We need a floor-standing six-axis industrial arm for the heavy end of the range. Customers in car body and foundry plants want to spot weld, handle castings and tend machines with it. It must carry 235 kg with the load's centre 300 mm beyond the tool flange, and reach 2.55 m from the first axis to the wrist centre. Plan for 1,500 arms a year.

It should swing at least 150° each way. The three big axes need 80°/s or better, and the wrist axes 100°/s. It has to put a tool back within 0.1 mm. Cells run three shifts, so allow for 1.5 million full reaches forward and back. The base has to stand on a patch of floor 1.3 by 0.8 m, and the whole arm must stay under 1,600 kg so that our customers' trucks can lift it. Expect dust, weld spatter and splashes of coolant.

Tools bolt on to ISO 9409-1-160-11-M12. The drives sit in a separate cabinet on 400 V, joined to the arm by floor cables, and customers plan for a mean draw of 2.7 kW. If power goes, the arm must hold its load where it is. A fitter must be able to free one axis at a time with the drives off, and no single fault may drop the arm while he does it. It also has to remember where it is after a weekend without power.

The designer's answer:

**What the load does to each joint**

At full stretch the lower arm lies 85° forward and the wrist centre is level with the elbow. The wrist centre then stands 320 + 1,075 × sin 85° + √(1,142.5² + 200²) = 2,551 mm from axis 1. The load's centre is 500 mm further out.

- Axis 2: the load gives 235 × 9.81 × 2.73 = 6,300 N m. The arms add about 6,000 N m by estimate, so 12,300 N m in all.
- Axis 3: the load gives 235 × 9.81 × 1.66 = 3,830 N m, and about 5,200 N m with the arm's own weight.
- Axes 4 and 5: 235 × 9.81 × 0.5 = 1,150 N m, about 1,190 N m with the tilting body.

**Three choices that set the layout**

| Question | Chosen | Alternative | Why it loses |
|---|---|---|---|
| Carrying axis 2's weight | Spring balancer behind the shoulder | Counterweight | At 0.7 m it needs 6,700 / (9.81 × 0.7) = 980 kg, which breaks the 1,600 kg limit |
| Holding the lower arm | Fork: reducer on one side, bearing on a shaft held by an ear on the other | Reducer alone | The balancer pulls 175 mm off the reducer's face: 42 kN × 0.175 m = 7.3 kN m of tilting on its bearings |
| Driving the wrist | Motors 5 and 6 in the wrist | Concentric shafts through the upper arm | They fill the bore that the cables need. The two motors weigh 18.7 kg and add only about 380 N m at axis 2 |

The lower arm steps sideways as it rises, so the upper arm stays in the plane of axis 1.

**Balancer**

The rod pulls a pin 162 mm from axis 2. With the arm upright, pin, axis and trunnions line up, so the spring gives almost no torque there. At 85° the eye has moved out 167 mm. Two nested springs then give 42 kN on a lever of 160 mm: 6,700 N m. That leaves axis 2 about 5,600 N m there. Its worst is about 6,100 N m by estimate, near 45°, where the balancer's pull and lever are smaller.

The outer spring has six coils of 30 mm wire, the inner one 7.75 coils of 24 mm, wound the other way. The inner spring's stress at full stretch is the higher, 8 × 17,300 × 212 / (π × 24³) × 1.17 = 790 MPa, which calls for peened and preset springs.

**Motors and gears against the need**

| Axis | Holds at worst, N m | Rated / peak, N m | °/s |
|---|---|---|---|
| 1 | no weight | 3,100 / 7,800 | 100 |
| 2 | 6,100 | 7,000 / 15,000 | 90 |
| 3 | 5,200 | 6,000 / 12,250 | 90 |
| 4 | 1,190 | 1,325 / 2,400 | 170 |
| 5 | 1,190 | 1,325 / 2,400 | 120 |
| 6 | load on the axis | 650 / 1,600 | 190 |

Axes 1 to 3 each have the same 6.7 kW motor. On axis 2 it gives 32 × 261 × 0.85 = 7,100 N m, so the reducer sets the limit. Axis 6 can hold the load 650 / (235 × 9.81) = 0.28 m off centre.

Axes 1, 2, 3 and 6 use bought cycloidal reducers. Axis 1's is hollow, for the cables. Axes 4 and 5 each have the same three-stage spur train of 121.1, because it lies flat beside the joint and leaves the middle of axis 4 open. Its shafts are ground in five steps of tooth thickness and picked for each housing, and the motor slides to set its own mesh. This holds 0.05 mm of backlash a mesh, or 2.4 minutes of arc at the joint.

Twelve M16 hold each big carrier to the lower arm. At about 120 kN each and friction of 0.12, the shoulder's grip 12 × 120 × 0.12 × 0.105 = 18 kN m and the elbow's 15 kN m, above both peaks. The tilt wheel has room for only five M12 at 23.5 mm radius. Plain friction of 0.12 would hold 1.0 kN m, so a diamond-coated shim of friction 0.5 goes between: 5 × 70 × 0.5 × 0.0235 = 4.1 kN m.

**Pieces for 1,500 arms a year**

| Pieces | Material | Process | What it asks of the shape |
|---|---|---|---|
| Base, frame, both arms, wrist, tilting body; balancer housing, sleeve, piston, blocks | ductile iron | sand cast, machined | draft, 3 mm on machined faces, room for cores |
| Gear covers, cable covers, motor adapter | aluminium A356 | gravity die cast | draft, no undercuts |
| Gears and pinion shafts | 16MnCr5 | turned, hobbed, hardened, ground | plain bores, keyways |
| Pins, shoulder shaft, trunnion, tool flange | 42CrMo4 | turned | steps |
| Rod eye | 42CrMo4 | cast, bored | stud in one with the eye |
| Piston rod | hardened shaft steel | ground, chromed | plain bar |
| Eye spacer | C45 | turned | collar |
| Springs | spring steel | hot coiled, peened | ground ends |
| Lids and covers; balancer cap | DC01 | laser cut; spun | flat, one bend |
| Rear plate, connector plate, button guard | S355 | laser cut | thick enough to tap or drill |
| Cable liners | PA6 | injection moulded | draft |
| Gaskets | foam | die cut | spacers limit the squeeze |
| Boards | FR4 | etched, placed | standoffs |

The lower arm's walls are 9 mm, but 18 mm at its open foot, which carries the balancer's webs.

**Cables that twist instead of winding**

The harness climbs through axis 1 and inside the lower arm, arches over the elbow in a hose, and runs through the upper arm. Long free lengths share the twist: 170° over 1.02 m at axis 1, 300° over 1.27 m at axis 4 and 120° over 0.77 m at axis 5.

**Standing still safely**

Every motor has a spring brake. Axis 2's holds 45 × 261 = 11,700 N m. Six buttons on the frame each free one brake, but only while a seventh is held. The two switch transistors in series, so one short frees nothing by itself. A battery keeps the turn counts.

**Building and servicing it**

Gearbox 1 goes into the frame, then both onto the base. The shoulder reducer slides in from the far side, the lower arm is craned into the fork, and its twelve screws go in through the reducer before the motor adapter closes it. Wrist and upper arm are built on benches. The balancer is closed under a press. Jack screws in its rear plate later move the eye to its pin, with the arm upright.

**Check against the brief**

- Payload: met for holding, with 10% spare on axes 4 and 5. The reducers of axes 2 and 3 keep their rating at a mean of 7.5 rpm. At a steady 15 rpm they give 5,700 and 4,900 N m, and the 6.7 kW motors only 6,700 × 0.85 / 1.57 = 3,600 N m, so full load at full stretch can't run at top speed without pause.
- Reach: met, 2,551 mm.
- Swing: met, ±170°.
- Speeds: met, at least 90°/s on the big axes and 120°/s in the wrist, within the limit above.
- Repeatability of 0.1 mm: missed if the load changes flank, as axis 5's backlash alone is then 0.14 mm at the flange and 0.35 mm at the load's centre. Axis 1, which no weight holds to one flank, adds 0.24 / (187.5 × 35.6) × 2,751 = 0.1 mm at full stretch from its pinion's 0.24 mm of play; otherwise to be tested. The control, which isn't written yet, must therefore end each move of axes 1, 4 and 5 slowly and from the same side, so that the same flanks bear; the test must show what that gains and what cycle time it costs.
- 1.5 million strokes: to be tested; the springs work close to their limit. Before that, the inner spring's swing from about 450 to 790 MPa has to be checked against its fatigue strength, and the life of the gears, reducers and bearings worked out.
- Floor patch: met, about 1,155 × 720 mm with the lid's lip.
- Mass: not shown. The links add up to about 1,450 kg by estimate, and the specification says so; with the second brakes that is only 9% under the limit. The pieces' masses have to be summed, and the first arm must be weighed to confirm it.
- Tool flange: met, with eleven M12 and a 12 mm pin hole on a 160 mm circle, and a 100 mm recess.
- Dust, spatter and coolant: to be tested. Joints have O-rings or sealant, shafts lip seals, and three of the covers gaskets.
- 400 V and floor cables: met, with 400 V motors and two sockets in the base. Mean draw of 2.7 kW: to be tested.
- Holding without power: met. The brakes hold 11,700 N m against 6,100 and 5,200 on axes 2 and 3, and 18 × 121.1 = 2,180 N m against 1,190 on axes 4 and 5. Freeing one axis: met, but it needs the cabinet's 24 V.
- No single fault drops the arm meanwhile: missed. Each axis has only one brake, so if that brake fails, its axis can fall. And if another brake's transistor has shorted, holding the seventh button frees that axis too. The board reports such a short to the cabinet, but doesn't block the buttons. Before release, axes 2 to 6 each need a second spring brake that holds the load alone and has its own switch, and the board must block every button once it finds a short or a stuck button. The second brake must close after a set delay, long enough for the first to stop the axis: together they could put 2 × 45 × 261 = 23,500 N m on axis 2's reducer, which bears 15,000. The second brakes add about 12 kg, and room for the longer motors has to be worked out, above all in the wrist. The model doesn't have any of these changes yet: it still has one brake on each axis, and lacks the delayed closing and the blocking of the buttons.
- Position after a weekend: met; 2,600 mAh at an estimated 0.3 mA lasts about a year.

Weak spots still open: the cables flex tighter than usual over axes 2 to 5, so the harness is a wearing part, and tests must set when to change it. The stop pin of axis 1 has no damper, and changing it means lifting the frame. At 100°/s the load alone brings 235 × 5.3² / 2 = 3,300 J to it, so its strength has to be worked out, and a damper added if it is too weak. The first wrist castings must be cut open to look for shrinkage.

design.py (build123d, millimetres) builds the pieces and their assembly, and ends with product, the parts list, where each made piece names the folder of its shop programs. Its other words: bodies: what moves as one, the first standing still; joins: how the copies of a body hold; joints: a tree, each at 0 in the pose drawn; loops: pins that close a linkage; couples: gears, screws, belts and cables; springs: their two ends; order: each copy with the way it comes from, and how far; show: about six seconds of the product at work; stands: false if it is held, hung or bolted down; mounted: what a wall, door or bench holds; yearly: how many are made in a year; spec: the ratings, loads, sizes and flows of such a product; drives: what moves each axis; tools: tool points with their payload; harnesses: wires and cables with their ends, holds and runs, cut to length; tolerances: datums, sizes and fits that matter, by piece. Part 1 of 4:

FILE: design.py
"""Six-axis heavy payload industrial arm: 235 kg at 2.55 m."""

import math
from collections import namedtuple
from functools import cache

from build123d import *


O, X, Y, Z = Vector(0, 0, 0), Vector(1, 0, 0), Vector(0, 1, 0), Vector(0, 0, 1)

# Machined features. "way" points out of the metal, toward the spindle.
Seat = namedtuple("Seat", "floor way d depth lead", defaults=[0])  # round face or bore, with its lead-in chamfer
Flat = namedtuple("Flat", "floor way size depth corner", defaults=[10])  # rectangular face or pocket
Journal = namedtuple("Journal", "floor way d depth shoulder lead", defaults=[0])  # outside diameter, down to a shoulder
Holes = namedtuple("Holes", "mouths way d depth kind sink fine", defaults=["tapped", None, None])  # tapped, tapped through, plain or reamed; the pitch of a fine thread
Gear = namedtuple("Gear", "module teeth shift thinning", defaults=[0.025])  # the thinning of two gears is their backlash
Stop = namedtuple("Stop", "angle half inside outside root tip damper")  # a cast block between two dampers (length, width, height); root and tip are in y


def across(at, way):
    """The plane through at that is square to way."""
    return Plane(at, x_dir=Y if abs(way.X) > 0.999 else X - way * way.X, z_dir=way)


def polar(radius, angle):
    return Vector(radius * math.cos(math.radians(angle)), radius * math.sin(math.radians(angle)))


def ring(at, way, radius, count, start=0):
    """Points evenly spaced on a bolt circle."""
    return tuple(across(at, way).from_local_coords(polar(radius, start + 360 * k / count)) for k in range(count))


def spots(plane, *points):
    return tuple(plane.from_local_coords(Vector(p)) for p in points)


def side(y):
    """Side view at y: sketches are in x and z, and grow toward -y."""
    return Plane.XZ.offset(-y)


def level(z):
    return Plane.XY.offset(z)


def station(x):
    """Cross section at x: sketches are in y and z."""
    return Plane.YZ.offset(x)


# ---- Axes and pose
SHOULDER = Vector(-320, 0, 780)
LOWER_ARM, ELBOW_RISE, FOREARM, FLANGE_REACH = 1075, 200, 1142.5, 200
LEAN, PITCH = 28, 10  # lower arm back from upright; upper arm above level
TRAVEL = {1: (-170, 170), 2: (-65, 85), 3: (-180, 70), 4: (-300, 300), 5: (-120, 120), 6: (-360, 360)}

# ---- Shop standards
STOCK, DRAFT = 3, 1.5
PILOT_PLAY, PRESS, SHRINK = 0.08, 0.02, 0.002  # a shrunk-on wheel is tight by this share of its bore
RING_PRESS = 0.04  # the large bearing rings, on ground or honed seats
THREAD_PITCH = {3: 0.5, 4: 0.7, 5: 0.8, 6: 1, 8: 1.25, 10: 1.5, 12: 1.75, 16: 2, 20: 2.5, 24: 3, 27: 2}
PLUG_PITCH = 1.5  # every oil port is M16x1.5, for plugs to DIN 908 or with a taper thread to DIN 158
CLEARANCE = {3: 3.4, 4: 4.5, 5: 5.5, 6: 6.6, 8: 9, 10: 11, 12: 13.5, 16: 17.5, 20: 22}
SHEET, PANEL_SHEET, PLATE = 3.04, 4.76, 12.7
FOAM, GASKET, SPACER_D = 3, 2, 9  # spacers stop each cover when its foam gasket is squeezed by a third
SHIM, FRICTION_SHIM = 0.5, 0.2  # each pair of taper roller bearings is set by the choice of its shim
DAMPER_FOOT, DAMPER_GAP = 8, 1  # the steel foot under a damper's screw; the gap that is left at the end of the travel
DOWEL, DOWEL_PROUD = (10, 20), 7  # one clocks each carrier, and the wrist; it is captive between the bottoms of its two holes
COVER_DOWEL, COVER_DOWEL_PROUD = (8, 20), 9  # a round and a diamond pin locate each gear cover
DIAMOND_PLAY, DIAMOND_LAND = 0.04, 0.2  # a diamond head's play, and its lands as a share of its diameter: its hole may lie 0.1 nearer or further
SPOT_FACE, EDGE_BREAK = (13, 1.5), 0.3  # the seat of an M6 head in cast skin; the chamfer on milled edges that a hand meets

# ---- Motors. Flange face at z = 0, shaft toward +z, sockets toward +x
Motor = namedtuple("Motor", "square corner flange pilot bolt_r screw body length shaft shaft_length")
BIG_MOTOR = Motor(180, 116, 20, 114.3, 100, 12, 176, 285, 35, 70)
WRIST_MOTOR = Motor(130, 83, 12, 110, 72.5, 8, 128, 232, 32, 57)  # a shank pinion is pressed into the end of its stout shaft
TOOL_MOTOR = Motor(130, 83, 12, 110, 72.5, 8, 128, 160, 19, 32)
SPIGOT, MESH_PLAY = 3, 0.4  # motors 4 and 5 slide in their pilots to set the pinion's mesh

# ---- Cycloidal reducers. Output face at z = 0, input toward +z
Reducer = namedtuple("Reducer", "carrier carrier_length bore case case_z flange flange_z case_bolts carrier_bolts dowel_r sun planet")
REDUCER_1 = Reducer(330, 112, 120, 390, (14, 124), 440, (91, 116), (207.5, 24, 12), (135, 18, 16), 135, 160, 68)
REDUCER_2 = Reducer(300, 124, 56, 360, (8, 124), 424, (75, 110), (197, 32, 12), (105, 12, 16), 105, 52, 70)
REDUCER_3 = Reducer(240, 136, 56, 280, (7, 135), 330, (70, 95), (152.5, 20, 12), (88, 12, 16), 88, 52, 70)
REDUCER_6 = Reducer(126, 56, 34, 152, (4, 55), 184, (26, 44), (84, 16, 8), (36, 8, 10), 48, 30, 37)
FIRST_CRANK, POST_SCREW_ANGLES = 30, (33, 51, 69, 87)  # on axes 2 and 3, four screws stand in each post between two cranks
CASE_TURN = {1: 7.5, 6: 11.25}
MOTOR_SET_BACK = 69  # carrier's back to motor face, axis 3
ADAPTER_HEIGHT, ADAPTER_R = 55, 184  # the adapter closes the shoulder reducer and carries motor 2; its joint face is z = 0
ADAPTER = ((155, -STOCK), (ADAPTER_R, -STOCK), (ADAPTER_R - 2, 28, 12), (128, ADAPTER_HEIGHT + STOCK, 8), (53, ADAPTER_HEIGHT + STOCK), (54, 40), (112, 31, 20), (154, 15, 6))
ADAPTER_RECESS = Seat(Z * 5, -Z, 316, 5, 1)
ADAPTER_FACE = Seat(Z * ADAPTER_HEIGHT, Z, 280, STOCK)
ADAPTER_PILOT = Seat(Z * (ADAPTER_HEIGHT - 6), Z, BIG_MOTOR.pilot, 6, 1)
ADAPTER_BOLTS = Holes(ring(Z * 42, Z, 169, 12, 15), Z, CLEARANCE[8], 42, "plain", (15, 22))
ADAPTER_THREADS = Holes([Vector(p.X, p.Y, REDUCER_2.case_z[1]) for p in ADAPTER_BOLTS.mouths], Z, 8, 18)
ADAPTER_SCREWS = Holes(ring(ADAPTER_FACE.floor, Z, BIG_MOTOR.bolt_r, 4, 45), Z, 12, 24, "tapped through")
ADAPTER_PLUGS = Holes(ring(ADAPTER_FACE.floor, Z, 112, 2, 90), Z, 16, 28, "tapped through", fine=PLUG_PITCH)
SWING_DRAIN = Holes((Vector(0, REDUCER_1.case / 2, 42),), Y, 16, 32, "tapped through", fine=PLUG_PITCH)
CASE_RING = (4.5, 2.5)  # O-ring groove in the pilot: from the flange, and its depth
PIPE_TOP = 414
CABLE_TUBE = ((59.8, 0), (59.8, -3), (57.6, -250), (54.6, -250), (57, 3, 4), (72, 3), (72, 0))  # lines the bore of axis 1
ROLL_LINER = ((34, 3), (24.2, 3, 6), (20.4, -420), (23.2, -420), (26.2, -104), (27.4, -97), (27.4, -95.2), (26.9, -95.2), (26.9, -2), (28.9, 0), (34, 0))  # lines that of axis 4; its barb catches behind the roll wheel


def carrier_ring(reducer, at, way):
    """Where the screws of a carrier stand."""
    radius, count, _ = reducer.carrier_bolts
    if reducer in (REDUCER_2, REDUCER_3):
        return spots(across(at, way), *[polar(radius, FIRST_CRANK + 120 * k + a) for k in range(3) for a in POST_SCREW_ANGLES])
    return ring(at, way, radius, count)


def dowel_hole(at, way, radius, angle=FIRST_CRANK):
    return Holes(ring(at, way, radius, 1, angle), way, DOWEL[0], DOWEL[1] - DOWEL_PROUD, "reamed")


# ---- Spur gears. Axes 4 and 5 share one train; heights count from the floor of the gear chamber
SWING_PINION, CENTRE_GEAR = Gear(3, 25, 0, 0.12), Gear(3, 125, 0, 0.12)  # fits, set-ups and heat take 0.16 of their 0.24 backlash at most
MOTOR_PINION, FIRST_WHEEL = Gear(1.25, 12, 0.5), Gear(1.25, 87, -0.5)
FIRST_PINION, SECOND_WHEEL = Gear(2, 17, 0.5), Gear(2, 72, -0.5)
SECOND_PINION, OUTPUT_WHEEL = Gear(3, 18, 0.5), Gear(3, 71, -0.5)  # 121.1 in all, with 2.4 minutes of arc of backlash at the joint
STAGES = ((SECOND_PINION, OUTPUT_WHEEL), (FIRST_PINION, SECOND_WHEEL), (MOTOR_PINION, FIRST_WHEEL))
# Every pinion is crowned, and the motor pinion's flanks are eased toward the motor by what it bends: they bear 1250 MPa at 1325 N m, 1950 at the peak
CROWNING, LEAD_CORRECTION = 0.003, 0.018  # the flanks are drawn straight
# The pinion shafts are ground to these steps of tooth thickness, and each is picked for the measured centres of its housing
THICKNESS_GRADES = (-0.04, -0.02, 0, 0.02, 0.04)
CHAMBER_DEPTH, GEAR_COVER, MOTOR_WALL = 70, 24, 28
SECOND_WHEEL_Z, FIRST_WHEEL_Z, OUTPUT_Z = (3, 27), (30, 50), (29, 69)
WEB_TOP, RIM_BORE = 45, 180  # the output wheels are dished
FIRST_TEETH, SECOND_TEETH = (1, FIRST_WHEEL_Z[0]), (SECOND_WHEEL_Z[1], CHAMBER_DEPTH - 1)
FIRST_SEAT, SECOND_SEAT, SHAFT_SHOULDER = 30, 38, 30.5
ROLL_HUB = 118  # it passes the tips of the second wheel by 1.5
KEY, KEY_SEAT, KEYWAY, MOTOR_KEYWAY = (8, 7, 18), 4, (8, 3.3), (10, 3.3)  # keys to DIN 6885 back up the shrink fits
ROLL_FLOOR, TILT_FLOOR = station(130).shift_origin((130, 0, ELBOW_RISE)), side(-105)
ROLL_WAYS, TILT_WAYS = (-32, 10, 100), (0, -20, 32)  # from each shaft to the next, toward the motor


def train(ways):
    """Centres of the output, the second shaft, the first shaft and the motor."""
    centres = [O]
    for (pinion, wheel), angle in zip(STAGES, ways):
        centres.append(centres[-1] + polar(pinion.module * (pinion.teeth + wheel.teeth) / 2, angle))
    return centres


ROLL_TRAIN, TILT_TRAIN = train(ROLL_WAYS), train(TILT_WAYS)

# ---- Bearings, bushes and seals as bore, outside, width
SHAFT_BEARING, TILT_BEARING = (25, 52, 16.25), (70, 100, 20)
SHAFT_SEAT_DEPTH = SHAFT_BEARING[2] + 1
CAGE_ROOM = (45, 2)  # a cage stands out behind its cup
FRONT_BEARING, REAR_BEARING = (140, 190, 32), (110, 150, 25)
CHEEK_BEARING, EYE_BEARING = (60, 110, 34), (50, 90, 28)
ROD_BAR, ROD_D, ROD_LEAD = 60.325, 60.25, 2  # ground; the chrome adds 0.04
TRUNNION_BUSH, ROD_BUSH, ROD_SEAL = (50, 55, 40), (60.35, 66.675, 76), (ROD_D, 76.2, 8)  # a bush has this bore once it is pressed into its H7 seat
SWING_SEAL, TUBE_SEAL, SLEEVE_SEAL, TILT_SEAL, TRUNNION_SEAL = (130, 160, 12), (160, 190, 13), (65, 85, 10), (70, 90, 7), (80, 100, 10)


def cage_rooms(seats):
    return [Seat(seat.floor - seat.way * CAGE_ROOM[1], seat.way, *CAGE_ROOM) for seat in seats]


# ---- Base
BASE_FRONT, BASE_REAR, BASE_HALF, BASE_NOSE_R, BASE_TAIL_R = -387, 720, 360, 220, 40
FOOT, DECK, TAIL_TOP, NECK_TOP, BASE_WALL, BASE_RIB = 8, 90, 200, 205, 11, 14
TAIL_SLOPE, TAIL_HEEL = (352, 412), 672
NECK = ((0, 80), (310, 80), (300, 93), (236, 122, 30), (228, 150, 8), (216, 154, 5), (212, 176, 12), (191, 183, 8), (188, NECK_TOP + STOCK), (0, NECK_TOP + STOCK))
NECK_ROOM = ((0, -20), (204, -20), (200, 140), (172, 162), (57, 162), (57, 230), (0, 230))
CONE_ROOM = ((200, 60), (290, 60), (288, 83, 6), (200, 122))
TUNNEL_HALF, TUNNEL_TOP = 125, 142
GUSSET, TAIL_BOSS = (150, 320), (388, 34)  # half widths of the gusset at the tunnel's top and on the deck; x and radius of the boss
ANCHORS = [(x, y * s) for s in (-1, 1) for x, y in ((-246, 272), (-190, 308), (195, 312), (322, 212))]
SLEEVES = ((-335, 80), (335, -168))
BOSS_TIE = (50, 40)  # width and length of the metal that ties a floor boss to a wall close by
TIED_BOSSES = [(Vector(SLEEVES[0]), -X), *[(Vector(x, y), Y * math.copysign(1, y)) for x, y in (*ANCHORS[1::4], *ANCHORS[2::4])]]
FRONT_FOOT, REAR_FOOT = ((-190, 322, 35), (-170, 143, 213), (-358, 165, 26), (-335, 80, 36)), ((164, 338, 20), (195, 300, 30), (335, 168, 38), (322, 212, 42), (222, 338, 20))
BASE_FEET = [[(x, y * s, r) for x, y, r in foot[::s]] for s in (-1, 1) for foot in (FRONT_FOOT, REAR_FOOT)]
GUIDE_PINS = [(x, y * s) for s in (-1, 1) for x, y in ((-318, 222), (238, 245))]
STOP_R, STOP_LUG_ANGLE, STOP_BOSS = 270, -82, ((232, 0, 30), (270, 0, 46))  # the boss leans on the neck
STOP_AT = polar(STOP_R, STOP_LUG_ANGLE + 180)
STOP_PIN, STOP_GROOVE = (44.45, 70, 40, 55), (34, -45, -35)  # diameter and height of the pin and of its shank; groove for the set screw
PANEL_X, PANEL_Z, PANEL, PANEL_WINDOW = 655, 92, (360, 140), (300, 90)
LID_X, LID, LID_WINDOW_X, LID_WINDOW = 574, (262, 630), 555, (150, 560)
LID_BEND_X, LID_BEND_R, LID_BEND, LID_LIP = 135, 4, 20, (60, 295, 20)  # the lip over the sockets: length, half width and corner radius
BRIDGE = (498, 44, 52, 72)  # x, width, underside and top; it carries the cable clamp under the lid
BOTTOM_PLATE = (222, 650)  # radius under the neck, and rear end
BASE_SOLES = Flat(Vector(0, 0, 0), -Z, (790, 740), STOCK)
BASE_BOLT_FACE = Seat(Z * 165, -Z, 304, STOCK)
NECK_FACE = Seat(Z * NECK_TOP, Z, 390, STOCK)
NECK_PILOT = Seat(Z * (NECK_TOP - 6), Z, REDUCER_1.carrier, 6, 1)
NECK_BORE = Seat(Z * 160, Z, REDUCER_1.bore, 39, 1)
LID_FACE = Flat(Vector(565, 0, TAIL_TOP), Z, (340, 730), STOCK)
ANCHOR_SINKS = [Seat(p, Z, 53, 40) for p in spots(level(DECK - 30), *ANCHORS)]
ANCHOR_HOLES = [Seat(p, -Z, 30, DECK - 29) for p in spots(level(DECK - 29), *ANCHORS)]  # M24 floor bolts
SLEEVE_HOLES = [Seat(p, -Z, 45, 25, 1) for p in spots(level(25), *SLEEVES)]
TAIL_BOSS_SEATS = (Seat(Vector(TAIL_BOSS[0], 0, TAIL_TOP), Z, 76, STOCK), Seat(Vector(TAIL_BOSS[0], 0, TAIL_TOP - 18), Z, 38, 18))
GAUGE_AT = Vector(-345, 85)
GAUGE_FACE = Seat(GAUGE_AT + Z * (DECK - 2), Z, 44, 2)
STOP_FACE = Seat(STOP_AT + Z * NECK_TOP, Z, 128, STOCK)
STOP_SEAT = Seat(STOP_AT + Z * (NECK_TOP - STOP_PIN[3] - 1), Z, STOP_PIN[2], STOP_PIN[3] + 1, 1)
STOP_SCREW = Holes((STOP_FACE.floor + STOP_AT.normalized() * (STOP_GROOVE[0] / 2 + 25) + Z * sum(STOP_GROOVE[1:]) / 2,), STOP_AT.normalized(), 8, 23, "tapped through")
BASE_BOLTS = Holes(carrier_ring(REDUCER_1, BASE_BOLT_FACE.floor, Z), -Z, CLEARANCE[16], 34, "plain")
BASE_DOWEL = dowel_hole(NECK_PILOT.floor, Z, REDUCER_1.dowel_r)
GUIDE_PIN_HOLES = Holes(spots(level(DECK + 9), *GUIDE_PINS), Z, 10, 25, "reamed")
LID_SCREWS = Holes(spots(level(TAIL_TOP), *[(LID_X + 118 * s, y) for s in (-1, 1) for y in (-270, -90, 90, 270)], (LID_X, -301), (LID_X, 301)), Z, 6, 13)
PANEL_SCREWS = Holes(spots(station(PANEL_X), *[(y, PANEL_Z + 58 * s) for s in (-1, 1) for y in (-166, 0, 166)]), X, 6, BASE_WALL, "tapped through")
BOTTOM_SCREWS = Holes(spots(level(FOOT), *[polar(212, a) for a in (90, 150, 210, 270)], *[(x, 117 * s) for s in (-1, 1) for x in (260, 590)]), -Z, 6, 15)
EARTH_FACE = Seat(Vector(540, -117, 125), Z, 36, STOCK)
EARTH_HOLE = Holes((EARTH_FACE.floor,), Z, 6, 11)
BASE_SIDE_HOLES = Holes(spots(side(-BASE_HALF), (18, 62), (2, 24), (612, 81)), -Y, 8, BASE_WALL + 3, "tapped through")
BASE_TOP_HOLES = [
    Holes(spots(level(DECK), (-300, 115), (-268, -164)), Z, 8, BASE_WALL, "tapped through"),
    Holes((Vector(275, -36, TUNNEL_TOP),), Z, 6, 8),
    *[Holes((polar(r, a) + Z * z,), (polar(29, a) + Z * 64).normalized(), 6, 7) for r, z, a in ((272, 105.5, 165), (252, 114.5, -101))],
]

# ---- Frame
SKIRT_R, SKIRT_Z, FRAME_DECK = 290, (280, 335), 412
FRAME_NEAR, FRAME_SLAB, FRAME_STEP, FRAME_FAR = -324, -328, -336, 124
CHANNEL = (-246, 102)  # the lower arm with its dowel is craned in with 7 to spare
TUB_FLARE = 41  # the tub is a cone that opens from the skirt
NEAR_OUTLINE = ((-408, 320), (222, 320), (226, 470), (215, 700), (-408, 740))
FAR_OUTLINE = ((-600, 320), (222, 320), (226, 414), (278, 414, 8), (278, 746, 8), (-10, 772, 60), (-120, 850), (-520, 640), (-600, 560))
SLAB_OUTLINE = ((-165, 755, 58), (-130, 632, -32), (-76, 474, 14), (208, 472, 14), (286, 484, -55), (261, 562, 14), (261, 724, 14))
STEP_OUTLINE = ((-92, 457, 18), (224, 455, 18), (242, 564, 18), (-96, 564, 18))
FACETS = (((-385, -278, 596), (-190, -310, 440), (-190, -310, 640)), ((-190, -310, 440), (-190, -310, 640), (-60, -326, 540)), ((-100, -284, 335), (100, -284, 335), (0, -322, 462)))
CHANNEL_SECTION = ((CHANNEL[0], 490, 45), (CHANNEL[1], 444, 45), (CHANNEL[1], 1150), (CHANNEL[0], 1150))
WALL_POCKET = ((SHOULDER.X, FRAME_DECK), (200, FRAME_DECK, 20), (215, 560, 20), (225, 710, 20), (-80, 762, 20), (-110, 660, 20), (SHOULDER.X, 660, 20))  # in front of axis 2 the wall and the tub's lip are solid, and carry the ear
FRAME_WALL, BALANCER_ROOM = 17, -266
EAR_R, EAR_Y, EAR_BOSS_R, EAR_BOSS_Y = 98, -302, 72, -322
ACCESS_HOLE_D, EAR_RIB = 82, ((-280, 780, 27), (-200, 768, 27))  # the rib ties the ear's boss to the rim of the access hole
FORK_PADS, FORK_PAD_R, FORK_PAD_Y = ((-105, 390), (33, 390), (171, 390)), 36, -340
SIDE_BOSSES = ((162, 599), (-91, 600), (-53, 656), (7, 656))
RING_R, RING_TOP, RING_Y, RING_RECESS = 251, 1025, (CHANNEL[1], 170), (203, 14)
NOSE_KNOB = (GAUGE_AT.X, GAUGE_AT.Y, 372, 19)  # x, y, underside and radius
MARK_BOSS = (228, 112, 46)  # radius and angle on the ring, and its own radius
STOP_HOLE_R, STOP_HOLE_ANGLES = 228, (*range(126, 217, 15), 96)  # for movable stops
SHOULDER_STOP = Stop(2, 22, 190, 246, RING_Y[0], 60, (54, 38, 45))
SKIRT_ROOM = ((0, 240), (271, 240), (271, 380), (263, 388), (242, 388), (234, 380), (232, 312), (192, 312), (192, 393), (77, 393), (77, 430), (0, 430))
STOP_LUG, STOP_LUG_PAD, STOP_LUG_Z = 44, 96, 245
FEED_RIB_R, FEED_RIB, FEED_RIB_ANGLES = 252, (56, 44), (-112, STOP_LUG_ANGLE, -52)  # ribs inside the skirt feed the reducer's ring from the fork pads
MOTOR_1_ANGLE, MOTOR_1_BOSS = 85, 176
MOTOR_1_AT = polar(SWING_PINION.module * (SWING_PINION.teeth + CENTRE_GEAR.teeth) / 2, MOTOR_1_ANGLE) + Z * 430
BOX_AT, BOX, BOX_WALL, BOX_FACE_Y = (194, 578), (162, 324), 17, 235  # board recess
BOX_FOOT = ((122, CHANNEL[1]), (SKIRT_R, CHANNEL[1]), (SKIRT_R, 228), (122, 228))  # the recess and the end of the far wall stand solid on the deck
CABLE_WINDOWS = ((-268, 447, 54, 22), (192, 481, 80, 22))  # x, z, diameter, and the bore of the grommet
TRUNNION = Vector(330, -80, 645)
BLOCK_FACE, BLOCK_Y, BLOCK_WIDTH, BLOCK_BOLT = 272, 188, 56, 68
SKIRT_FACE = Seat(Z * SKIRT_Z[0], -Z, 2 * SKIRT_R + 20, STOCK)
FRAME_FLANGE_SEAT = Seat(NECK_PILOT.floor + Z * REDUCER_1.flange_z[1], -Z, REDUCER_1.flange + 6, STOCK)
FRAME_PILOT = Seat(Z * 392, -Z, REDUCER_1.case, 77, 1)
SWING_SEAL_SEAT = Seat(Z * (FRAME_DECK - 5), -Z, SWING_SEAL[1], 14, 1)
MOTOR_1_PAD = Flat(MOTOR_1_AT, Z, (178, 196), STOCK, 40)
MOTOR_1_PILOT = Seat(MOTOR_1_AT - Z * 6, Z, BIG_MOTOR.pilot, 6, 1)
SKIRT_GROOVES = [Seat(polar(SKIRT_R + 3, a) + Z * 333, -Z, 20, 53) for a in (STOP_LUG_ANGLE + 22.5 + 15 * k for k in range(22))]
SKIRT_HOLES = [Holes((polar(SKIRT_R, a) + Z * 306,), polar(1, a), 12, 20, "tapped through") for a in (STOP_LUG_ANGLE + 30 + 15 * k for k in range(21))]
RING_FACE = Seat(SHOULDER + Y * RING_Y[1], Y, REDUCER_2.flange + 6, STOCK)
RING_BORE = Seat(SHOULDER + Y * (RING_Y[0] + 10), Y, REDUCER_2.case, RING_Y[1] - RING_Y[0] - 10, 1)
EAR_FACE = Seat(SHOULDER + Y * EAR_BOSS_Y, -Y, 104, 24)
EAR_BORE = Seat(SHOULDER + Y * (CHANNEL[0] + 1), -Y, 80, CHANNEL[0] + 1 - EAR_BOSS_Y, 1)
SHAFT_HEAD, KEEPER_AT = (100, 18), (SHOULDER.X - 24, SHOULDER.Z - 60)
KEEPER_FACE = Seat(*spots(side(EAR_BOSS_Y - SHAFT_HEAD[1]), KEEPER_AT), -Y, 56, STOCK)
BLOCK_FACES = [Flat(Vector(BLOCK_FACE + 20, TRUNNION.Y + (BLOCK_Y - 8) * s, 590), Y * s, (40, 380), 80) for s in (-1, 1)]
BOX_FACE = Flat(*spots(side(BOX_FACE_Y), BOX_AT), Y, BOX, STOCK)
FRAME_BOLTS = Holes(ring(FRAME_FLANGE_SEAT.floor, Z, *REDUCER_1.case_bolts[:2], CASE_TURN[1]), -Z, 12, 29)
MOTOR_1_SCREWS = Holes(ring(MOTOR_1_AT, Z, BIG_MOTOR.bolt_r, 4, 45), Z, 12, 24)
RING_BOLTS = Holes(ring(RING_FACE.floor, Y, *REDUCER_2.case_bolts[:2]), Y, 12, 29)
STOP_HOLES = Holes(spots(across(SHOULDER + Y * (RING_Y[1] + STOCK), -Y), *[polar(STOP_HOLE_R, a) for a in STOP_HOLE_ANGLES]), Y, 12, 71, "tapped through")
KEEPER_SCREW = Holes((KEEPER_FACE.floor,), -Y, 12, 24)
BLOCK_SCREWS = Holes(spots(station(BLOCK_FACE), *[(TRUNNION.Y + (BLOCK_Y + BLOCK_WIDTH / 2) * s, TRUNNION.Z + BLOCK_BOLT * t) for s in (-1, 1) for t in (-1, 1)]), X, 16, 28)
FORK_PAD_HOLES = Holes(spots(side(FORK_PAD_Y), *FORK_PADS[::2]), -Y, 24, 30)
SIDE_HOLES = [Holes(spots(side(FRAME_SLAB - 10), *SIDE_BOSSES[:2]), -Y, 16, 16), Holes(spots(side(FRAME_SLAB), (243, 690)), -Y, 16, 16)]
BOX_SCREWS = Holes(spots(side(BOX_FACE_Y), *[(BOX_AT[0] + 70 * s, BOX_AT[1] + z) for s in (-1, 1) for z in (-135, 0, 135)]), Y, 6, 13)
DECK_DRAINS = Holes(spots(level(FRAME_DECK), *[polar(251, a) for a in (20, 0, -20, -40, 160, 180, 200, 220)]), Z, 8.5, 25, "plain")
DECK_PLUGS = Holes(spots(level(FRAME_DECK), (130, -70), (-80, -130)), Z, 16, 19, "tapped through", fine=PLUG_PITCH)

# ---- Lower arm: x back and z along the link, from axis 2
ARM_PARTING, ARM_WALL, ARM_EDGE_R = -175, 9, 16
ARM_FOOT_WALL, ARM_FOOT_TOP = 18, 300  # the open foot carries the balancer's webs and the cheek; above it the walls taper
# Side outline at the parting: x, z and corner radius. Toward the outer face it draws in and shifts back
ARM_OUTLINE = ((-135, -150, 130), (150, -150, 130), (150, 74, 140), (0, 255, 130), (156, 650, 700), (214, 1060, 150), (95, 1238, 140), (-174, 1238, 150), (-160, 690, 1500), (-216, 300, 500))
ARM_DRAW, ARM_SHIFT = 38, 30
# Front outline: y and z of the inner and the outer face
ARM_INNER = ((55, -200), (55, 300, 300), (-152, 690, 450), (-152, 1300))
ARM_OUTER = ((-190, 1300), (-338, 1020, 200), (-338, 690, 900), (-232, 270, 600), (-232, -200))
MOUTH = ((-260, -220), (260, -220), (260, 150), (20, 150), (-110, 18), (-260, 18))
MOUTH_Y, CHEEK_R = (-192, 42), 98
HUB = ((0, 30), (162, 30), (168, 66, 4), (184, 70, 4), (185, 100), (0, 100))
CRANK = polar(162, -12)  # balancer pin
WEBS, WEB_THICK = (-105, -33), 22
EYE_Y, EYE_SPACER_WIDTH, PIN_SHOULDER, PIN_BOSS = TRUNNION.Y, 8, 60, 66  # the eye bearing lies between the pin's shoulder and a spacer on the inner web's boss
WEB_OUTLINE = ((0, 0, 124), (CRANK.X, CRANK.Y, 48), (52, 156, 16), (149, 279, -140), (9, 305, 0), (-150, 390, -175), (-186, 213, 0), (-144, 26, 12))  # they run out past the bend of the rear wall
WEB_ROOT_R = 8  # where the webs meet the walls
WALL_ENDS = ((-158, 30), (64, 160))  # at the mouth, the front and the rear wall flare from the inner web out onto the hub
WALL_FLARE = ((0, -44), (20, -44), (32, 30, 60), (76, 54), (0, 54))  # radius and y
SHOULDER_LUG = ((130, 0), (246, 0, 4), (232, 26, 8), (100, 84), (90, 50))  # outward and away from the damper that it meets
SHOULDER_LUG_Y, SHOULDER_LUG_THICK = 98, 45
ELBOW_STOP = Stop(-130, 25, 170, 216, ARM_INNER[-1][0], -119, (46, 30, 45))
ELBOW = Z * LOWER_ARM
ELBOW_OPENING, HUB_OPENING, HUB_FLOOR = 126, 78, 50
OPENING_LAND = ((-338, LOWER_ARM - 2), 62)  # centre in y and z, and radius: it blunts the rim where the opening grazes the front wall
ELBOW_WELL = ((0, 110), (147, 110), (145, 185, 3), (68, 185), (60, 212, 6), (0, 212))  # the reducer sinks into the head
HEAD_RIM, HEAD_RIM_DEPTH = ((-220, 965), (240, 1125), (240, 1300), (-220, 1300)), 60  # solid from the well to the walls, where a core has no room
HUB_PILOT = Seat(Y * 95, Y, REDUCER_2.carrier, 5, 1)
CHEEK_SEAT = Seat(Y * -198, -Y, CHEEK_BEARING[1] - RING_PRESS, CHEEK_BEARING[2], 1)
PIN_FACE = Seat(*spots(side(WEBS[0] - WEB_THICK + 2), CRANK), -Y, 112, 2)
PIN_HEAD_SEAT = Seat(*spots(side(WEBS[0] + 1), CRANK), -Y, PIN_SHOULDER + PILOT_PLAY - PRESS, WEB_THICK - 1, 1)
PIN_BOSS_FACE = Seat(*spots(side(EYE_Y + EYE_BEARING[2] / 2 + EYE_SPACER_WIDTH), CRANK), -Y, PIN_BOSS + 8, STOCK)
PIN_BORE = Seat(*spots(side(WEBS[1] + 1), CRANK), -Y, EYE_BEARING[0] + PILOT_PLAY, WEBS[1] + 1 - PIN_BOSS_FACE.floor.Y)
ELBOW_PILOT = Seat(ELBOW + Y * -190, Y, REDUCER_3.carrier, 5, 1)
ELBOW_BOLT_FACE = Seat(ELBOW + Y * -226, -Y, 206, STOCK)
ELBOW_CENTRE = Seat(ELBOW_BOLT_FACE.floor + Y * 3, -Y, 120, 3)
HUB_BOLTS, HUB_GRIP = Holes(carrier_ring(REDUCER_2, HUB_PILOT.floor, Y), Y, 16, 30), 33  # their screws pass the carrier from the motor's side
ARM_DOWELS = (dowel_hole(HUB_PILOT.floor, Y, REDUCER_2.dowel_r), dowel_hole(ELBOW_PILOT.floor, Y, REDUCER_3.dowel_r))
JACK_SCREWS = Holes(spots(side(HUB[-1][1]), *[polar(172, a) for a in (-55, -75, -95, -155)]), Y, 10, 34, "tapped through")
ELBOW_BOLTS = Holes(carrier_ring(REDUCER_3, ELBOW_PILOT.floor, Y), Y, CLEARANCE[16], 36, "plain")
ELBOW_JACK_SCREW = Holes((ELBOW_BOLT_FACE.floor + Z * REDUCER_3.dowel_r,), -Y, 12, ELBOW_BOLTS.depth, "tapped through")  # to push the reducer off
WEB_HOLE = Holes(spots(side(WEBS[0] - WEB_THICK), (-80, -79)), -Y, 8.5, WEBS[1] - WEBS[0] + WEB_THICK, "plain")
PIN_KEEPER_SCREW = Holes((PIN_FACE.floor - X * 41,), -Y, 8, 20, "tapped through")
ARM_BOSSES = ((-90, 465, -286), (36, 465, -286), (-68, 672, -331), (56, 672, -331))
ARM_BOSS_HOLES = Holes([Vector(x, y, z) for x, z, y in ARM_BOSSES], -Y, 12, 22, "tapped through")
ARM_SMALL_HOLES = Holes(spots(side(-338), (-70, 852), (-58, 880), (-70, 926), (65, 868)), -Y, 10, 13, "tapped through")
ARM_INNER_HOLES = Holes([Vector(p.X, ARM_INNER[-1][0], p.Z) for p in ARM_SMALL_HOLES.mouths], Y, 10, 13, "tapped through")

# ---- Arm housing: from axis 3, x back along the upper arm
ROLL_AXIS = Z * ELBOW_RISE
NOSE_X = -260
BARREL = ((0, NOSE_X - STOCK - 3), (110, NOSE_X - STOCK), (114, NOSE_X + 65, 6), (106, NOSE_X + 80, 10), (106, 115), (0, 115))
BARREL_ROOM = ((0, NOSE_X - 55), (92, NOSE_X - 55), (92, NOSE_X + 46), (89, NOSE_X + 46), (89, -180), (94, -165), (94, 76), (84, 88), (70, 90), (70, 103), (72, 103), (72, 140), (0, 140))  # the shoulders clear the bearings' cages
ELBOW_RING = ((0, -98), (209, -98, 4), (212, -72, 8), (172, -70), (166, -65), (158, -34, 10), (124, -10), (120, 18), (0, 18))
ELBOW_ROOM = ((0, -130), (137, -130), (137, -51), (112, -48), (109, -29), (103, -23), (54, -16), (54, 60), (0, 60))
CASE_FRONT, CASE_RADII, CHAMBER_RADII = ROLL_FLOOR.origin.X - MOTOR_WALL, (131, 96, 78, 92), (111, 76, 58, 72)
TOP_PAD = (-184, 46, 108, 294, 312)  # front, rear, half width, underside, top
HOSE_CLAMP_AT = Vector(-218, -45, 320)
NOSE_BOSS = (-213, 276, 26, -112)
NOSE_BOSS_RECESS = Seat(*spots(side(NOSE_BOSS[3] + 3), NOSE_BOSS[:2]), -Y, 38, 3)
NOSE_BOSS_HOLE = Holes((NOSE_BOSS_RECESS.floor,), -Y, 12, 18)
ELBOW_LUG = ((154, 0), (216, 0), (194, 36, 60), (150, 66, 4), (127, 45, 4))  # outward and away from the damper that it carries
ELBOW_FACE = Seat(Y * (ELBOW_PILOT.floor.Y + REDUCER_3.flange_z[1]), -Y, REDUCER_3.flange + 6, 16)
ELBOW_BORE = Seat(Y * -52, -Y, REDUCER_3.case, 43, 1)
MOTOR_3_PAD = Flat(Y * (ELBOW_PILOT.floor.Y + REDUCER_3.carrier_length + MOTOR_SET_BACK), Y, (184, 184), STOCK, 25)
MOTOR_3_PILOT = Seat(MOTOR_3_PAD.floor - Y * 6, Y, BIG_MOTOR.pilot, 6, 1)
NOSE_FACE = Seat(ROLL_AXIS + X * NOSE_X, -X, 240, STOCK + 3)
NOSE_BORE = Seat(ROLL_AXIS + X * (NOSE_X + 49), -X, FRONT_BEARING[1] - RING_PRESS, 49, 1)
REAR_BORE = Seat(ROLL_AXIS + X * 100, X, REAR_BEARING[1] - RING_PRESS, 30, 1)
CASE_FACE = Flat(*spots(ROLL_FLOOR.offset(CHAMBER_DEPTH), (128, -16)), X, (330, 310), STOCK)
CASE_RIM = Seat(ROLL_AXIS + X * CASE_FACE.floor.X, X, 280, 18)
RING_FLAT = Flat(Vector(CASE_FACE.floor.X, -85, 0), X, (80, 180), STOCK)  # level with the gear case, to stand on while the nose is bored
ROLL_SEATS = [Seat(p, X, SHAFT_BEARING[1] - PRESS, SHAFT_SEAT_DEPTH, 1) for p in spots(ROLL_FLOOR.offset(-SHAFT_SEAT_DEPTH), *ROLL_TRAIN[1:3])]
MOTOR_4_PAD = Flat(*spots(ROLL_FLOOR.offset(-MOTOR_WALL), ROLL_TRAIN[3]), -X, (136, 136), STOCK)
MOTOR_4_PILOT = Seat(MOTOR_4_PAD.floor + X * 4, -X, WRIST_MOTOR.pilot + MESH_PLAY, 4, 1)
MOTOR_4_BORE = Seat(MOTOR_4_PAD.floor - X * 4, X, WRIST_MOTOR.shaft + 4, MOTOR_WALL + 4)
ELBOW_CASE_BOLTS = Holes(ring(ELBOW_FACE.floor, Y, *REDUCER_3.case_bolts[:2]), -Y, 12, 28)
ELBOW_STOP_HOLES = Holes(spots(side(ELBOW_RING[0][1]), *[polar(192, a) for a in range(-150, -29, 20)]), -Y, 12, 28, "tapped through")  # for movable stops
ELBOW_PLUGS = [Holes((way * 165 - Y * 32,), way, 16, 64, "tapped through", fine=PLUG_PITCH) for way in (-Z, X)]  # to drain and to fill
MOTOR_3_SCREWS = Holes(ring(MOTOR_3_PAD.floor, Y, BIG_MOTOR.bolt_r, 4, 45), Y, 12, 24)
MOTOR_4_SCREWS = Holes(ring(MOTOR_4_PAD.floor, X, WRIST_MOTOR.bolt_r, 4, 45), -X, 8, 15)
CASE_SCREW_SPOTS = (*[polar(121, a) for a in (80, 125, 170, 215, 260)], ROLL_TRAIN[1] + polar(86, -90), ROLL_TRAIN[2] + polar(68, -50), *[ROLL_TRAIN[3] + polar(82, a) for a in (0, 70)], Vector(122, 100))
CASE_SCREWS = Holes(spots(ROLL_FLOOR.offset(CHAMBER_DEPTH), *CASE_SCREW_SPOTS), X, 8, 20)
CASE_PILOTS = Holes([CASE_SCREWS.mouths[k] for k in (0, 5, 6, 7, 9)], X, 6.8, CHAMBER_DEPTH + MOTOR_WALL, "plain")  # drilled right through
CASE_DOWEL_SPOTS = (polar(121, 192), ROLL_TRAIN[3] + polar(82, 35))
CASE_DOWELS = Holes(spots(ROLL_FLOOR.offset(CHAMBER_DEPTH), *CASE_DOWEL_SPOTS), X, 8, 12, "reamed")
TOP_PAD_HOLES = Holes(spots(level(TOP_PAD[4]), *[(x, y) for x in (-160, 22) for y in (-92, 92)]), Z, 12, TOP_PAD[4] - TOP_PAD[3], "tapped through")
CAP_R, CAP_HEIGHT, CAP_WALL, CAP_NOTCH, CAP_ENTRY = 92, 68, 5, (26, 46), 55
CAP_SCREWS = Holes(ring(Z * GEAR_COVER, Z, 102, 4, 12), Z, 6, 10)
CASE_PLUGS, OVAL_PLUGS = ((150, 44), (128, -122)), ((238, 9), (131, -90))
COVER_GRIP, SCALLOP_D = 9, 28  # the covers' screws sit in scallops that are open to the edge

# ---- Arm tube: on axis 4, x as on the arm housing
WRIST_JOINT, WRIST_R = -662.5, 111
TUBE = ((0, WRIST_JOINT - 6), (WRIST_R, WRIST_JOINT - STOCK), (WRIST_R, WRIST_JOINT + 23), (83, WRIST_JOINT + 25, 3), (86, -465, 900), (98, NOSE_X - 4, 3), (83, NOSE_X - 3), (83, NOSE_X + 19), (73, NOSE_X + 21), (73, NOSE_X + 49), (55, -175, 20), (54, 90), (58, 96), (58, 132), (0, 134))
TUBE_ROOM = ((0, -730), (70, -730), (73, -465, 800), (84, -290, 10), (56, -250, 20), (54, -215, 20), (40, -175, 20), (40, 70, 20), (29, 90, 10), (29, 200), (0, 200))
TUBE_WINDOW, TUBE_PAD = (-425, 126, 62), (-545, 62, -89)  # x, length and height; x, size and face
TUBE_FACE = Seat(X * WRIST_JOINT, -X, 240, 6)
TUBE_PILOT = Seat(X * (WRIST_JOINT + 6), -X, 150, 6, 1)
TUBE_BOLT_FACE = Journal(X * (WRIST_JOINT + 20), X, 176, 8, 240)
TUBE_END = Seat(X * 129, X, 130, 6)
REAR_JOURNAL = Journal(X * 90, X, REAR_BEARING[0] - PRESS, 39, 130, 1)  # this cone slides as the wheel draws it up
FRONT_JOURNAL = Journal(X * (NOSE_BORE.floor.X - FRONT_BEARING[2]), X, FRONT_BEARING[0] + RING_PRESS, 42, 180)
SEAL_JOURNAL = Journal(X * (NOSE_X - 2), X, TUBE_SEAL[0], 19, 180, 1.5)
WRIST_BOLT_R, WRIST_DOWEL_ANGLE = 98, 15
TUBE_BOLTS = Holes(ring(TUBE_FACE.floor, X, WRIST_BOLT_R, 12), -X, CLEARANCE[12], 20, "plain")
TUBE_DOWEL = Holes(ring(TUBE_FACE.floor, X, WRIST_BOLT_R, 1, WRIST_DOWEL_ANGLE), -X, DOWEL[0], DOWEL_PROUD, "reamed")
TUBE_END_RING = ring(O, Z, 43, 12)
TUBE_END_SCREWS = Holes(spots(station(TUBE_END.floor.X), *TUBE_END_RING[1:]), X, 10, 22)
TUBE_END_DOWEL = Holes(spots(station(TUBE_END.floor.X), TUBE_END_RING[0]), X, 10, 16, "reamed")

# ---- Wrist housing and tilting body: from the wrist centre, x back
NECK_X, FORK_HALF = FOREARM + WRIST_JOINT, 97
OVAL = ((0, 0, 133), (188, 0, 122))
OVAL_SCREW_SPOTS = (*[polar(122, a) for a in (100, 153, 207, 260)], *[Vector(188, 0) + polar(111, a) for a in (-88, -28, 28, 88)], Vector(84, 117.5), Vector(84, -117.5))
DEEP_CHAMBER, SHALLOW_FLOOR = [(c.X, c.Y, r) for c, r in zip(TILT_TRAIN[1:], (76, 36, 20))], 20
SHAFT_BOSS, SHAFT_BOSS_HEIGHT = ((TILT_TRAIN[1].X, 0, 40), (175, 0, 40)), 19  # in the fork, behind a bearing seat
FAR_CHEEK, FAR_FACE, FAR_BOSS = ((0, 0, 84), (306, -22, 82), (306, 22, 82)), 150, 143
NEAR_BOSS, TILT_BEARING_Y, SEAL_SHOULDER = 129, 110, 3
WRIST_SECTIONS = ((250, -132, 120, 109, 50), (330, -116, 128, 110, 80), (420, -110, 110, 110, 108))  # x, y from and to, half height, corner radius
FORK_ROOT = ((-200, -170), (250, -170), (156, -52, 30), (156, 52, 30), (250, 170), (-200, 170))  # the tool flange clears it up to 125 degrees
ROOT_RIB, ROOT_RIB_Y = ((170, -90), (180, -114), (225, -114, 20), (262, -100)), (-34, 22)  # two ribs behind each damper
MOTOR_ROOM = ((172, -86, 50), (371, -86, 60), (371, 86, 60), (172, 86, 50))
MOTOR_5_TURN = 20  # so that its screws miss the seat of the first shaft
CABLE_COVER_HEIGHT = 56
TILT_RIM, WRIST_DAMPER = (-107, 94.5), (40, 15, 8)  # x and radius where the tilting body meets a damper; its diameter, height and stud
DAMPER_5_HOLES = [
    Holes((Vector(TILT_RIM[0], 0, (TILT_RIM[1] + DAMPER_GAP + WRIST_DAMPER[1]) * s).rotate(Axis.Y, end),), (Z * -s).rotate(Axis.Y, end), WRIST_DAMPER[2], 12)
    for s, end in zip((-1, 1), TRAVEL[5])
]
WRIST_FACE = Journal(X * NECK_X, X, TUBE_PILOT.d - PILOT_PLAY, 5, 240, 1)
WRIST_SPIGOT_FACE = Seat(X * (NECK_X + 5), X, 240, 6)
OVAL_FACE = Flat(*spots(TILT_FLOOR.offset(CHAMBER_DEPTH), (88, 0)), -Y, (470, 290), STOCK)
CHEEK_FACE = Flat(Vector(152, FAR_FACE, 0), Y, (500, 230), STOCK)
TILT_SEATS = [Seat(Y * TILT_BEARING_Y * s, Y * s, TILT_BEARING[1] - PRESS, mouth - TILT_BEARING_Y, 1) for s, mouth in ((-1, NEAR_BOSS), (1, FAR_BOSS))]
# Each seal has its back on a shoulder at the fork, and its lip toward the bearing
TILT_SEAL_SEATS = [Seat(Y * (FORK_HALF + SEAL_SHOULDER) * s, Y * s, TILT_SEAL[1], TILT_BEARING_Y - FORK_HALF - SEAL_SHOULDER, 0.5) for s in (-1, 1)]
TILT_PASSAGES = [Seat(Y * (FORK_HALF - 1) * s, Y * s, TILT_SEAL[0] + 8, SEAL_SHOULDER + 1) for s in (-1, 1)]
TILT_SHAFT_SEATS = [Seat(p, -Y, SHAFT_BEARING[1] - PRESS, SHAFT_SEAT_DEPTH, 1) for p in spots(TILT_FLOOR.offset(-SHAFT_SEAT_DEPTH), *TILT_TRAIN[1:3])]
MOTOR_5_PAD = Flat(*spots(TILT_FLOOR.offset(-MOTOR_WALL), TILT_TRAIN[3]), Y, (160, 160), STOCK, 40)
MOTOR_5_PILOT = Seat(MOTOR_5_PAD.floor - Y * 4, Y, WRIST_MOTOR.pilot + MESH_PLAY, 4, 1)
MOTOR_5_BORE = Seat(MOTOR_5_PAD.floor + Y * 4, -Y, WRIST_MOTOR.shaft + 4, MOTOR_WALL + 4)
MOTOR_5_SCREWS = Holes(ring(MOTOR_5_PAD.floor, Y, WRIST_MOTOR.bolt_r, 4, 45 - MOTOR_5_TURN), Y, 8, 15)
WRIST_BOLTS = Holes(ring(WRIST_FACE.floor, X, WRIST_BOLT_R, 12), X, 12, 24)
WRIST_DOWEL = dowel_hole(WRIST_FACE.floor, X, WRIST_BOLT_R, WRIST_DOWEL_ANGLE)
NECK_HOLES = [Holes((X * (NECK_X - 10) + way * WRIST_R,), way, 8, 12) for way in (Vector(0, -1, s).normalized() for s in (-1, 1))]
OVAL_SCREWS = Holes(spots(TILT_FLOOR.offset(CHAMBER_DEPTH), *OVAL_SCREW_SPOTS), -Y, 8, 20)
OVAL_PILOTS = Holes(OVAL_SCREWS.mouths[:4] + OVAL_SCREWS.mouths[-2:], -Y, 6.8, 60, "plain")  # drilled right through
OVAL_DOWEL_SPOTS = (X * -122, X * 299)
OVAL_DOWELS = Holes(spots(TILT_FLOOR.offset(CHAMBER_DEPTH), *OVAL_DOWEL_SPOTS), -Y, 8, 12, "reamed")
CHEEK_SCREW_SPOTS = (*[polar(76, a) for a in (120, 240)], *[Vector(x, z * s) for s in (-1, 1) for x, z in ((135, 85), (349, 82))])
CHEEK_SCREWS = Holes(spots(side(FAR_FACE), *CHEEK_SCREW_SPOTS), Y, 6, 15)
TILT_HALF, TILT_CHEEK, TILT_CHEEK_R, TILT_FRONT, TILT_BACK = 95, 69, 52, -128, -86
OUTPUT_6_X = TILT_FRONT - REDUCER_6.flange_z[1]
TILT_FRONT_FACE = Seat(X * TILT_FRONT, -X, 204, STOCK)
TILT_BORE = Seat(X * -114, -X, REDUCER_6.case, 14, 1)
MOTOR_6_PAD = Flat(X * TILT_BACK, X, (132, 200), STOCK)
MOTOR_6_PILOT = Seat(X * (TILT_BACK - 4), X, TOOL_MOTOR.pilot, 4)
TILT_SIDE_FACES = [Flat(Vector(-50, TILT_HALF * s, 0), Y * s, (230, 150), STOCK + 6) for s in (-1, 1)]
TILT_PILOTS = [Seat(Y * (TILT_HALF - 3) * s, Y * s, TILT_BEARING[0] + PILOT_PLAY, 3, 0.5) for s in (-1, 1)]
TILT_CABLE_WAY = Seat(Y * (TILT_CHEEK - 1), Y, 34, 24)
CABLE_GROOVE = (86, 20)  # y of its floor, and its width: it leads the cables of motor 6 from the trunnion to the motor's back
TILT_PLUG = Holes((Vector(-101, TILT_HALF, 0),), Y, 16, 42, "tapped through", (24, 5), PLUG_PITCH)
TILT_UNDER = (-Z).rotate(Axis.X, 22.5)  # beside the place that meets the lower damper

TILT_DRAIN = Holes((X * -101 + TILT_UNDER * TILT_RIM[1],), TILT_UNDER, 16, 42, "tapped through", fine=PLUG_PITCH)
TILT_CASE_BOLTS = Holes(ring(TILT_FRONT_FACE.floor, X, *REDUCER_6.case_bolts[:2], CASE_TURN[6]), -X, 8, 20)
MOTOR_6_SCREWS = Holes(ring(MOTOR_6_PAD.floor, X, TOOL_MOTOR.bolt_r, 4, 45), X, 8, 15)
HUB_RING, TRUNNION_RING = ring(O, Z, 23.5, 6), [polar(27, a * s) for s in (-1, 1) for a in (42, 97, 152)]
TILT_HUB_SCREWS = Holes(spots(side(3 - TILT_HALF), *HUB_RING[1:]), -Y, 12, 24, "tapped through")
TILT_HUB_DOWEL = Holes(spots(side(3 - TILT_HALF), HUB_RING[0]), -Y, 10, 14, "reamed")
TILT_TRUNNION_SCREWS = Holes(spots(side(TILT_HALF - 3), *TRUNNION_RING), Y, 6, 24, "tapped through")

# ---- Tool flange to ISO 9409-1-160-11-M12: its face at z = 0
TOOL_FLANGE = ((0, -32), (16, -32), (16.98, -31), (16.98, -28), (61.5, -28), (62, -27.5), (62, -18), (99, -18), (100, -17), (100, -12.5), (99.5, -12), (96, -12), (96, -7), (99.5, -7), (100, -6.5), (100, -1), (99, 0), (0, 0))
TOOL_RECESS = Seat(Z * -8, Z, 100, 8, 1)
TOOL_RING = ring(O, Z, 80, 12, 90)
TOOL_SCREWS = Holes(TOOL_RING[1:], Z, 12, 18, "tapped through")
TOOL_DOWEL = Holes(TOOL_RING[:1], Z, 12, 20, "reamed")
TOOL_FLANGE_BOLTS = Holes(carrier_ring(REDUCER_6, TOOL_RECESS.floor, Z), Z, CLEARANCE[10], 20, "plain", (17.5, 10.5))
FLANGE_DOWEL = dowel_hole(Z * TOOL_FLANGE[4][1], -Z, REDUCER_6.dowel_r)

# ---- Balancer: z along the rod, from the trunnions
BALANCER_REAR, BALANCER_FRONT, SPRING_SEAT = -140, 392, 340
Spring = namedtuple("Spring", "wire outside coils free seat hand")
OUTER_SPRING, INNER_SPRING = Spring(30, 308, 6, 680, -9, "right"), Spring(24, 236, 7.75, 668, -2, "left")  # together 24 kN with the arm upright, 42 kN at 85 degrees
BALANCER = ((0, BALANCER_REAR - 8), (194, BALANCER_REAR - STOCK), (196, -96, 10), (170, -86, 10), (170, 358, 26), (104, 364, 10), (98, BALANCER_FRONT + STOCK), (0, BALANCER_FRONT + 6))
BALANCER_CORE = ((0, -220), (161, -220), (161, 310), (157, 325), (157, SPRING_SEAT, 3), (62, SPRING_SEAT), (62, 460), (0, 460))
BALANCER_FLAT, BALANCER_BOSS = 184, (192, 130)  # the rear flange has eight flats
REAR_FACE = Seat(Z * BALANCER_REAR, -Z, 404, 8)
FRONT_FACE = Seat(Z * BALANCER_FRONT, Z, 210, 6)
SLEEVE_BORE = Seat(Z * (SPRING_SEAT - 1), Z, 130, BALANCER_FRONT - SPRING_SEAT + 1, 1)
TRUNNION_ENDS = [Seat(Y * 230 * s, Y * s, 70, STOCK + 2) for s in (-1, 1)]
TRUNNIONS = [Journal(Y * (BLOCK_Y - 0.5) * s, Y * s, TRUNNION_BUSH[0] - 0.06, 42.5, 100, 1) for s in (-1, 1)]
REAR_PLATE_SCREWS = Holes(ring(REAR_FACE.floor, Z, 179, 8, 22.5), -Z, 12, 22)
REAR_PILOTS = Holes(REAR_PLATE_SCREWS.mouths[1:6], -Z, 8.5, 52, "plain")  # drilled right through
SLEEVE_SCREWS = Holes(ring(FRONT_FACE.floor, Z, 80, 6), Z, 10, 20)
CAP_SCREW_SPOTS = ring(O, Z, 90, 4, 45)
REAR_PLATE_THREADS = Holes(CAP_SCREW_SPOTS, -Z, 6, PLATE, "tapped through")
JACK_THREADS = Holes(ring(O, Z, 48, 3, 60), -Z, 12, PLATE, "tapped through")  # jack screws here take the springs' load off the eye
ROD_LENGTH, EYE_R, EYE_WIDTH, EYE_NECK, EYE_STUD = 522, 66, 40, 80, (27, 40)
PISTON = ((0, -25), (95, -25), (96, -19, 2), (155, -18), (154, OUTER_SPRING.seat), (122, OUTER_SPRING.seat, 2), (121, INNER_SPRING.seat, 3), (92, INNER_SPRING.seat, 2), (91, 28, 3), (0, 28))
PISTON_FACE = Seat(Z * -22, -Z, 64, STOCK)
PISTON_SOCKET = Seat(O, Z, ROD_D + PILOT_PLAY, 28, 1)
PISTON_BOLTS = Holes(ring(PISTON_FACE.floor, Z, 18, 3), -Z, CLEARANCE[12], 22, "plain")
ROD_SCREWS = Holes(ring(O, Z, 18, 3), -Z, 12, 27)
ROD_THREAD = Holes((Z * ROD_LENGTH,), Z, EYE_STUD[0], EYE_STUD[1] + 4)
SLEEVE = ((36, -177), (43, -177), (46, -70, 10), (62, -52), (64.96, -47), (64.96, 0), (92, 0), (92, 15), (91, 16), (39.1, 16), (38.1, 15), (38.1, 7), (ROD_BUSH[1] / 2 + 1, 7), (ROD_BUSH[1] / 2, 6), (ROD_BUSH[1] / 2, -69), (31.5, -69), (31.5, -160))  # its tail is a funnel for the rod
SLEEVE_BOLTS = Holes(ring(Z * 16, Z, 80, 6), Z, CLEARANCE[10], 16, "plain")
EYE_SEAT = Seat(Y * (EYE_BEARING[2] / 2), -Y, EYE_BEARING[1] - PRESS, (EYE_WIDTH + EYE_BEARING[2]) / 2, 1)
EYE_THROAT = Seat(Y * (EYE_WIDTH / 2 + 1), -Y, 82, (EYE_WIDTH - EYE_BEARING[2]) / 2 + 1)
EYE_CIRCLIP, EYE_GROOVE = (81, 93.5, 3), 3.15  # DIN 472 for a bore of 90, as fitted, and the width of its groove
BALANCER_CAP, CAP_SHEET = ((0, 22), (52, 22), (78, 0), (100, 0)), 1.52
BALANCER_CAP_HOLES = Holes(CAP_SCREW_SPOTS, -Z, CLEARANCE[6], CAP_SHEET, "plain")
BLOCK_FOOT, BLOCK_LUG, BLOCK_R = BLOCK_FACE - TRUNNION.X, 36, 50
BLOCK_SIDE = Seat(O, -Z, 230, STOCK)
BLOCK_BORE = Seat(Z * 45, -Z, TRUNNION_BUSH[1], 45, 1)
BLOCK_SOLE = Flat(Vector(BLOCK_FOOT, 0, BLOCK_WIDTH / 2), -X, (200, 80), STOCK)
BLOCK_SPOTS = [Seat(Vector(BLOCK_FOOT + BLOCK_LUG, BLOCK_BOLT * s, BLOCK_WIDTH / 2), X, 28, STOCK + 3) for s in (-1, 1)]
BLOCK_HOLES = Holes([s.floor for s in BLOCK_SPOTS], X, CLEARANCE[16], BLOCK_LUG, "plain")
BLOCK_NIPPLE = Holes((BLOCK_BORE.floor,), -Z, 6, 11, "tapped through")

# ---- Turned pins and hubs as corners (radius, height)
SHOULDER_SHAFT = ((0, 0), (29, 0), (29.99, 1), (29.99, 36), (39, 36), (39.98, 37), (39.98, 124), (50, 124), (50, 141), (49, 142), (0, 142))  # the bearing floats on it; the reducer locates the arm
EYE_PIN = ((0, 0), (23.5, 0), (25.01, 3), (25.01, 61), (29, 61), (PIN_SHOULDER / 2, 63), (PIN_SHOULDER / 2, 91.4), (29.5, 91.9), (0, 91.9))  # with the arm upright it is drawn through the frame's access hole
EYE_SPACER = ((26, 0), (29, 0), (29, 2.5), (40.5, 2.5), (40.5, 5.5), (29, 5.5), (29, EYE_SPACER_WIDTH), (26, EYE_SPACER_WIDTH), (25.2, 7.2), (25.2, 0.8))  # its collar centres it in the eye until the pin is in
TRUNNION_TOP, TRUNNION_GROMMET, GROMMET_FLOOR = 53, (14, 52.4, 10), 25
TILT_TRUNNION = ((17, 0), (34, 0), (35.01, 1), (35.01, 38 + SHIM), (39, 38 + SHIM), (40, 40.5), (40, TRUNNION_TOP - 1), (39, TRUNNION_TOP), (28, TRUNNION_TOP), (26, 40), (26, GROMMET_FLOOR), (19, GROMMET_FLOOR), (17, GROMMET_FLOOR - 2))  # the cables of motor 6 pass through it
TRUNNION_BOLTS = Holes(spots(level(TRUNNION_TOP), *TRUNNION_RING), Z, CLEARANCE[6], TRUNNION_TOP, "plain", (12, 38))
ROLL_WHEEL_DISH = Journal(Z * WEB_TOP, Z, 68, OUTPUT_Z[1] - WEB_TOP, RIM_BORE)
TILT_WHEEL_DISH = Seat(Z * WEB_TOP, Z, RIM_BORE, OUTPUT_Z[1] - WEB_TOP)
ROLL_WHEEL_BOLTS = Holes(spots(level(WEB_TOP), *TUBE_END_RING[1:]), Z, CLEARANCE[10], 46, "plain", (17.5, 10))
ROLL_WHEEL_DOWEL = Holes(spots(level(-1), TUBE_END_RING[0]), -Z, 10, 16, "reamed")
TILT_WHEEL_BOLTS = Holes(spots(level(WEB_TOP), *HUB_RING[1:]), Z, CLEARANCE[12], 58, "plain", (19, 18))
TILT_HUB_Z = FRICTION_SHIM - 13
TILT_WHEEL_DOWEL = Holes(spots(level(TILT_HUB_Z), HUB_RING[0]), -Z, 10, 16, "reamed")

# ---- Zero of each axis: a gauge pins two reamed holes together, one in each link
ZERO_2, ZERO_3, ZERO_5 = polar(232, 108), polar(192, -80), Vector(-76, 0)
ZERO_HOLES = {
    "base": [Holes((GAUGE_FACE.floor,), Z, 10, 16, "reamed")],
    "frame": [Holes((GAUGE_AT + Z * NOSE_KNOB[2],), -Z, 10, 16, "reamed"), Holes(spots(across(SHOULDER + Y * (RING_Y[1] + STOCK), -Y), ZERO_2), Y, 10, 73, "reamed")],
    "lower arm": [Holes(spots(side(ARM_INNER[0][0]), ZERO_2), Y, 10, 12, "reamed"), Holes(spots(side(ARM_INNER[-1][0]), ZERO_3 + Y * LOWER_ARM), Y, 10, 12, "reamed")],
    "arm housing": [Holes(spots(side(ELBOW_RING[0][1]), ZERO_3), -Y, 10, 30, "reamed"), Holes((ROLL_AXIS + Vector(-236, -112),), -Y, 8, 8, "reamed")],
    "arm tube": [Holes((Vector(TUBE_PAD[0], TUBE_PAD[2]),), -Y, 8, 12, "reamed")],
    "wrist housing": [Holes(spots(side(FAR_FACE), ZERO_5), Y, 8, 55, "reamed")],
    "tilt body": [Holes(spots(side(TILT_HALF), ZERO_5), Y, 8, 12, "reamed"), Holes((X * -119 + TILT_UNDER * 94,), TILT_UNDER, 8, 8, "reamed")],
}

# ---- Boards and sockets
BOARD, BOARD_R, BOARD_THICK, BOARD_HOLES = (106, 100), 3, 1.6, ((46, -29), (-29, -29), (46, 43), (-29, 43))
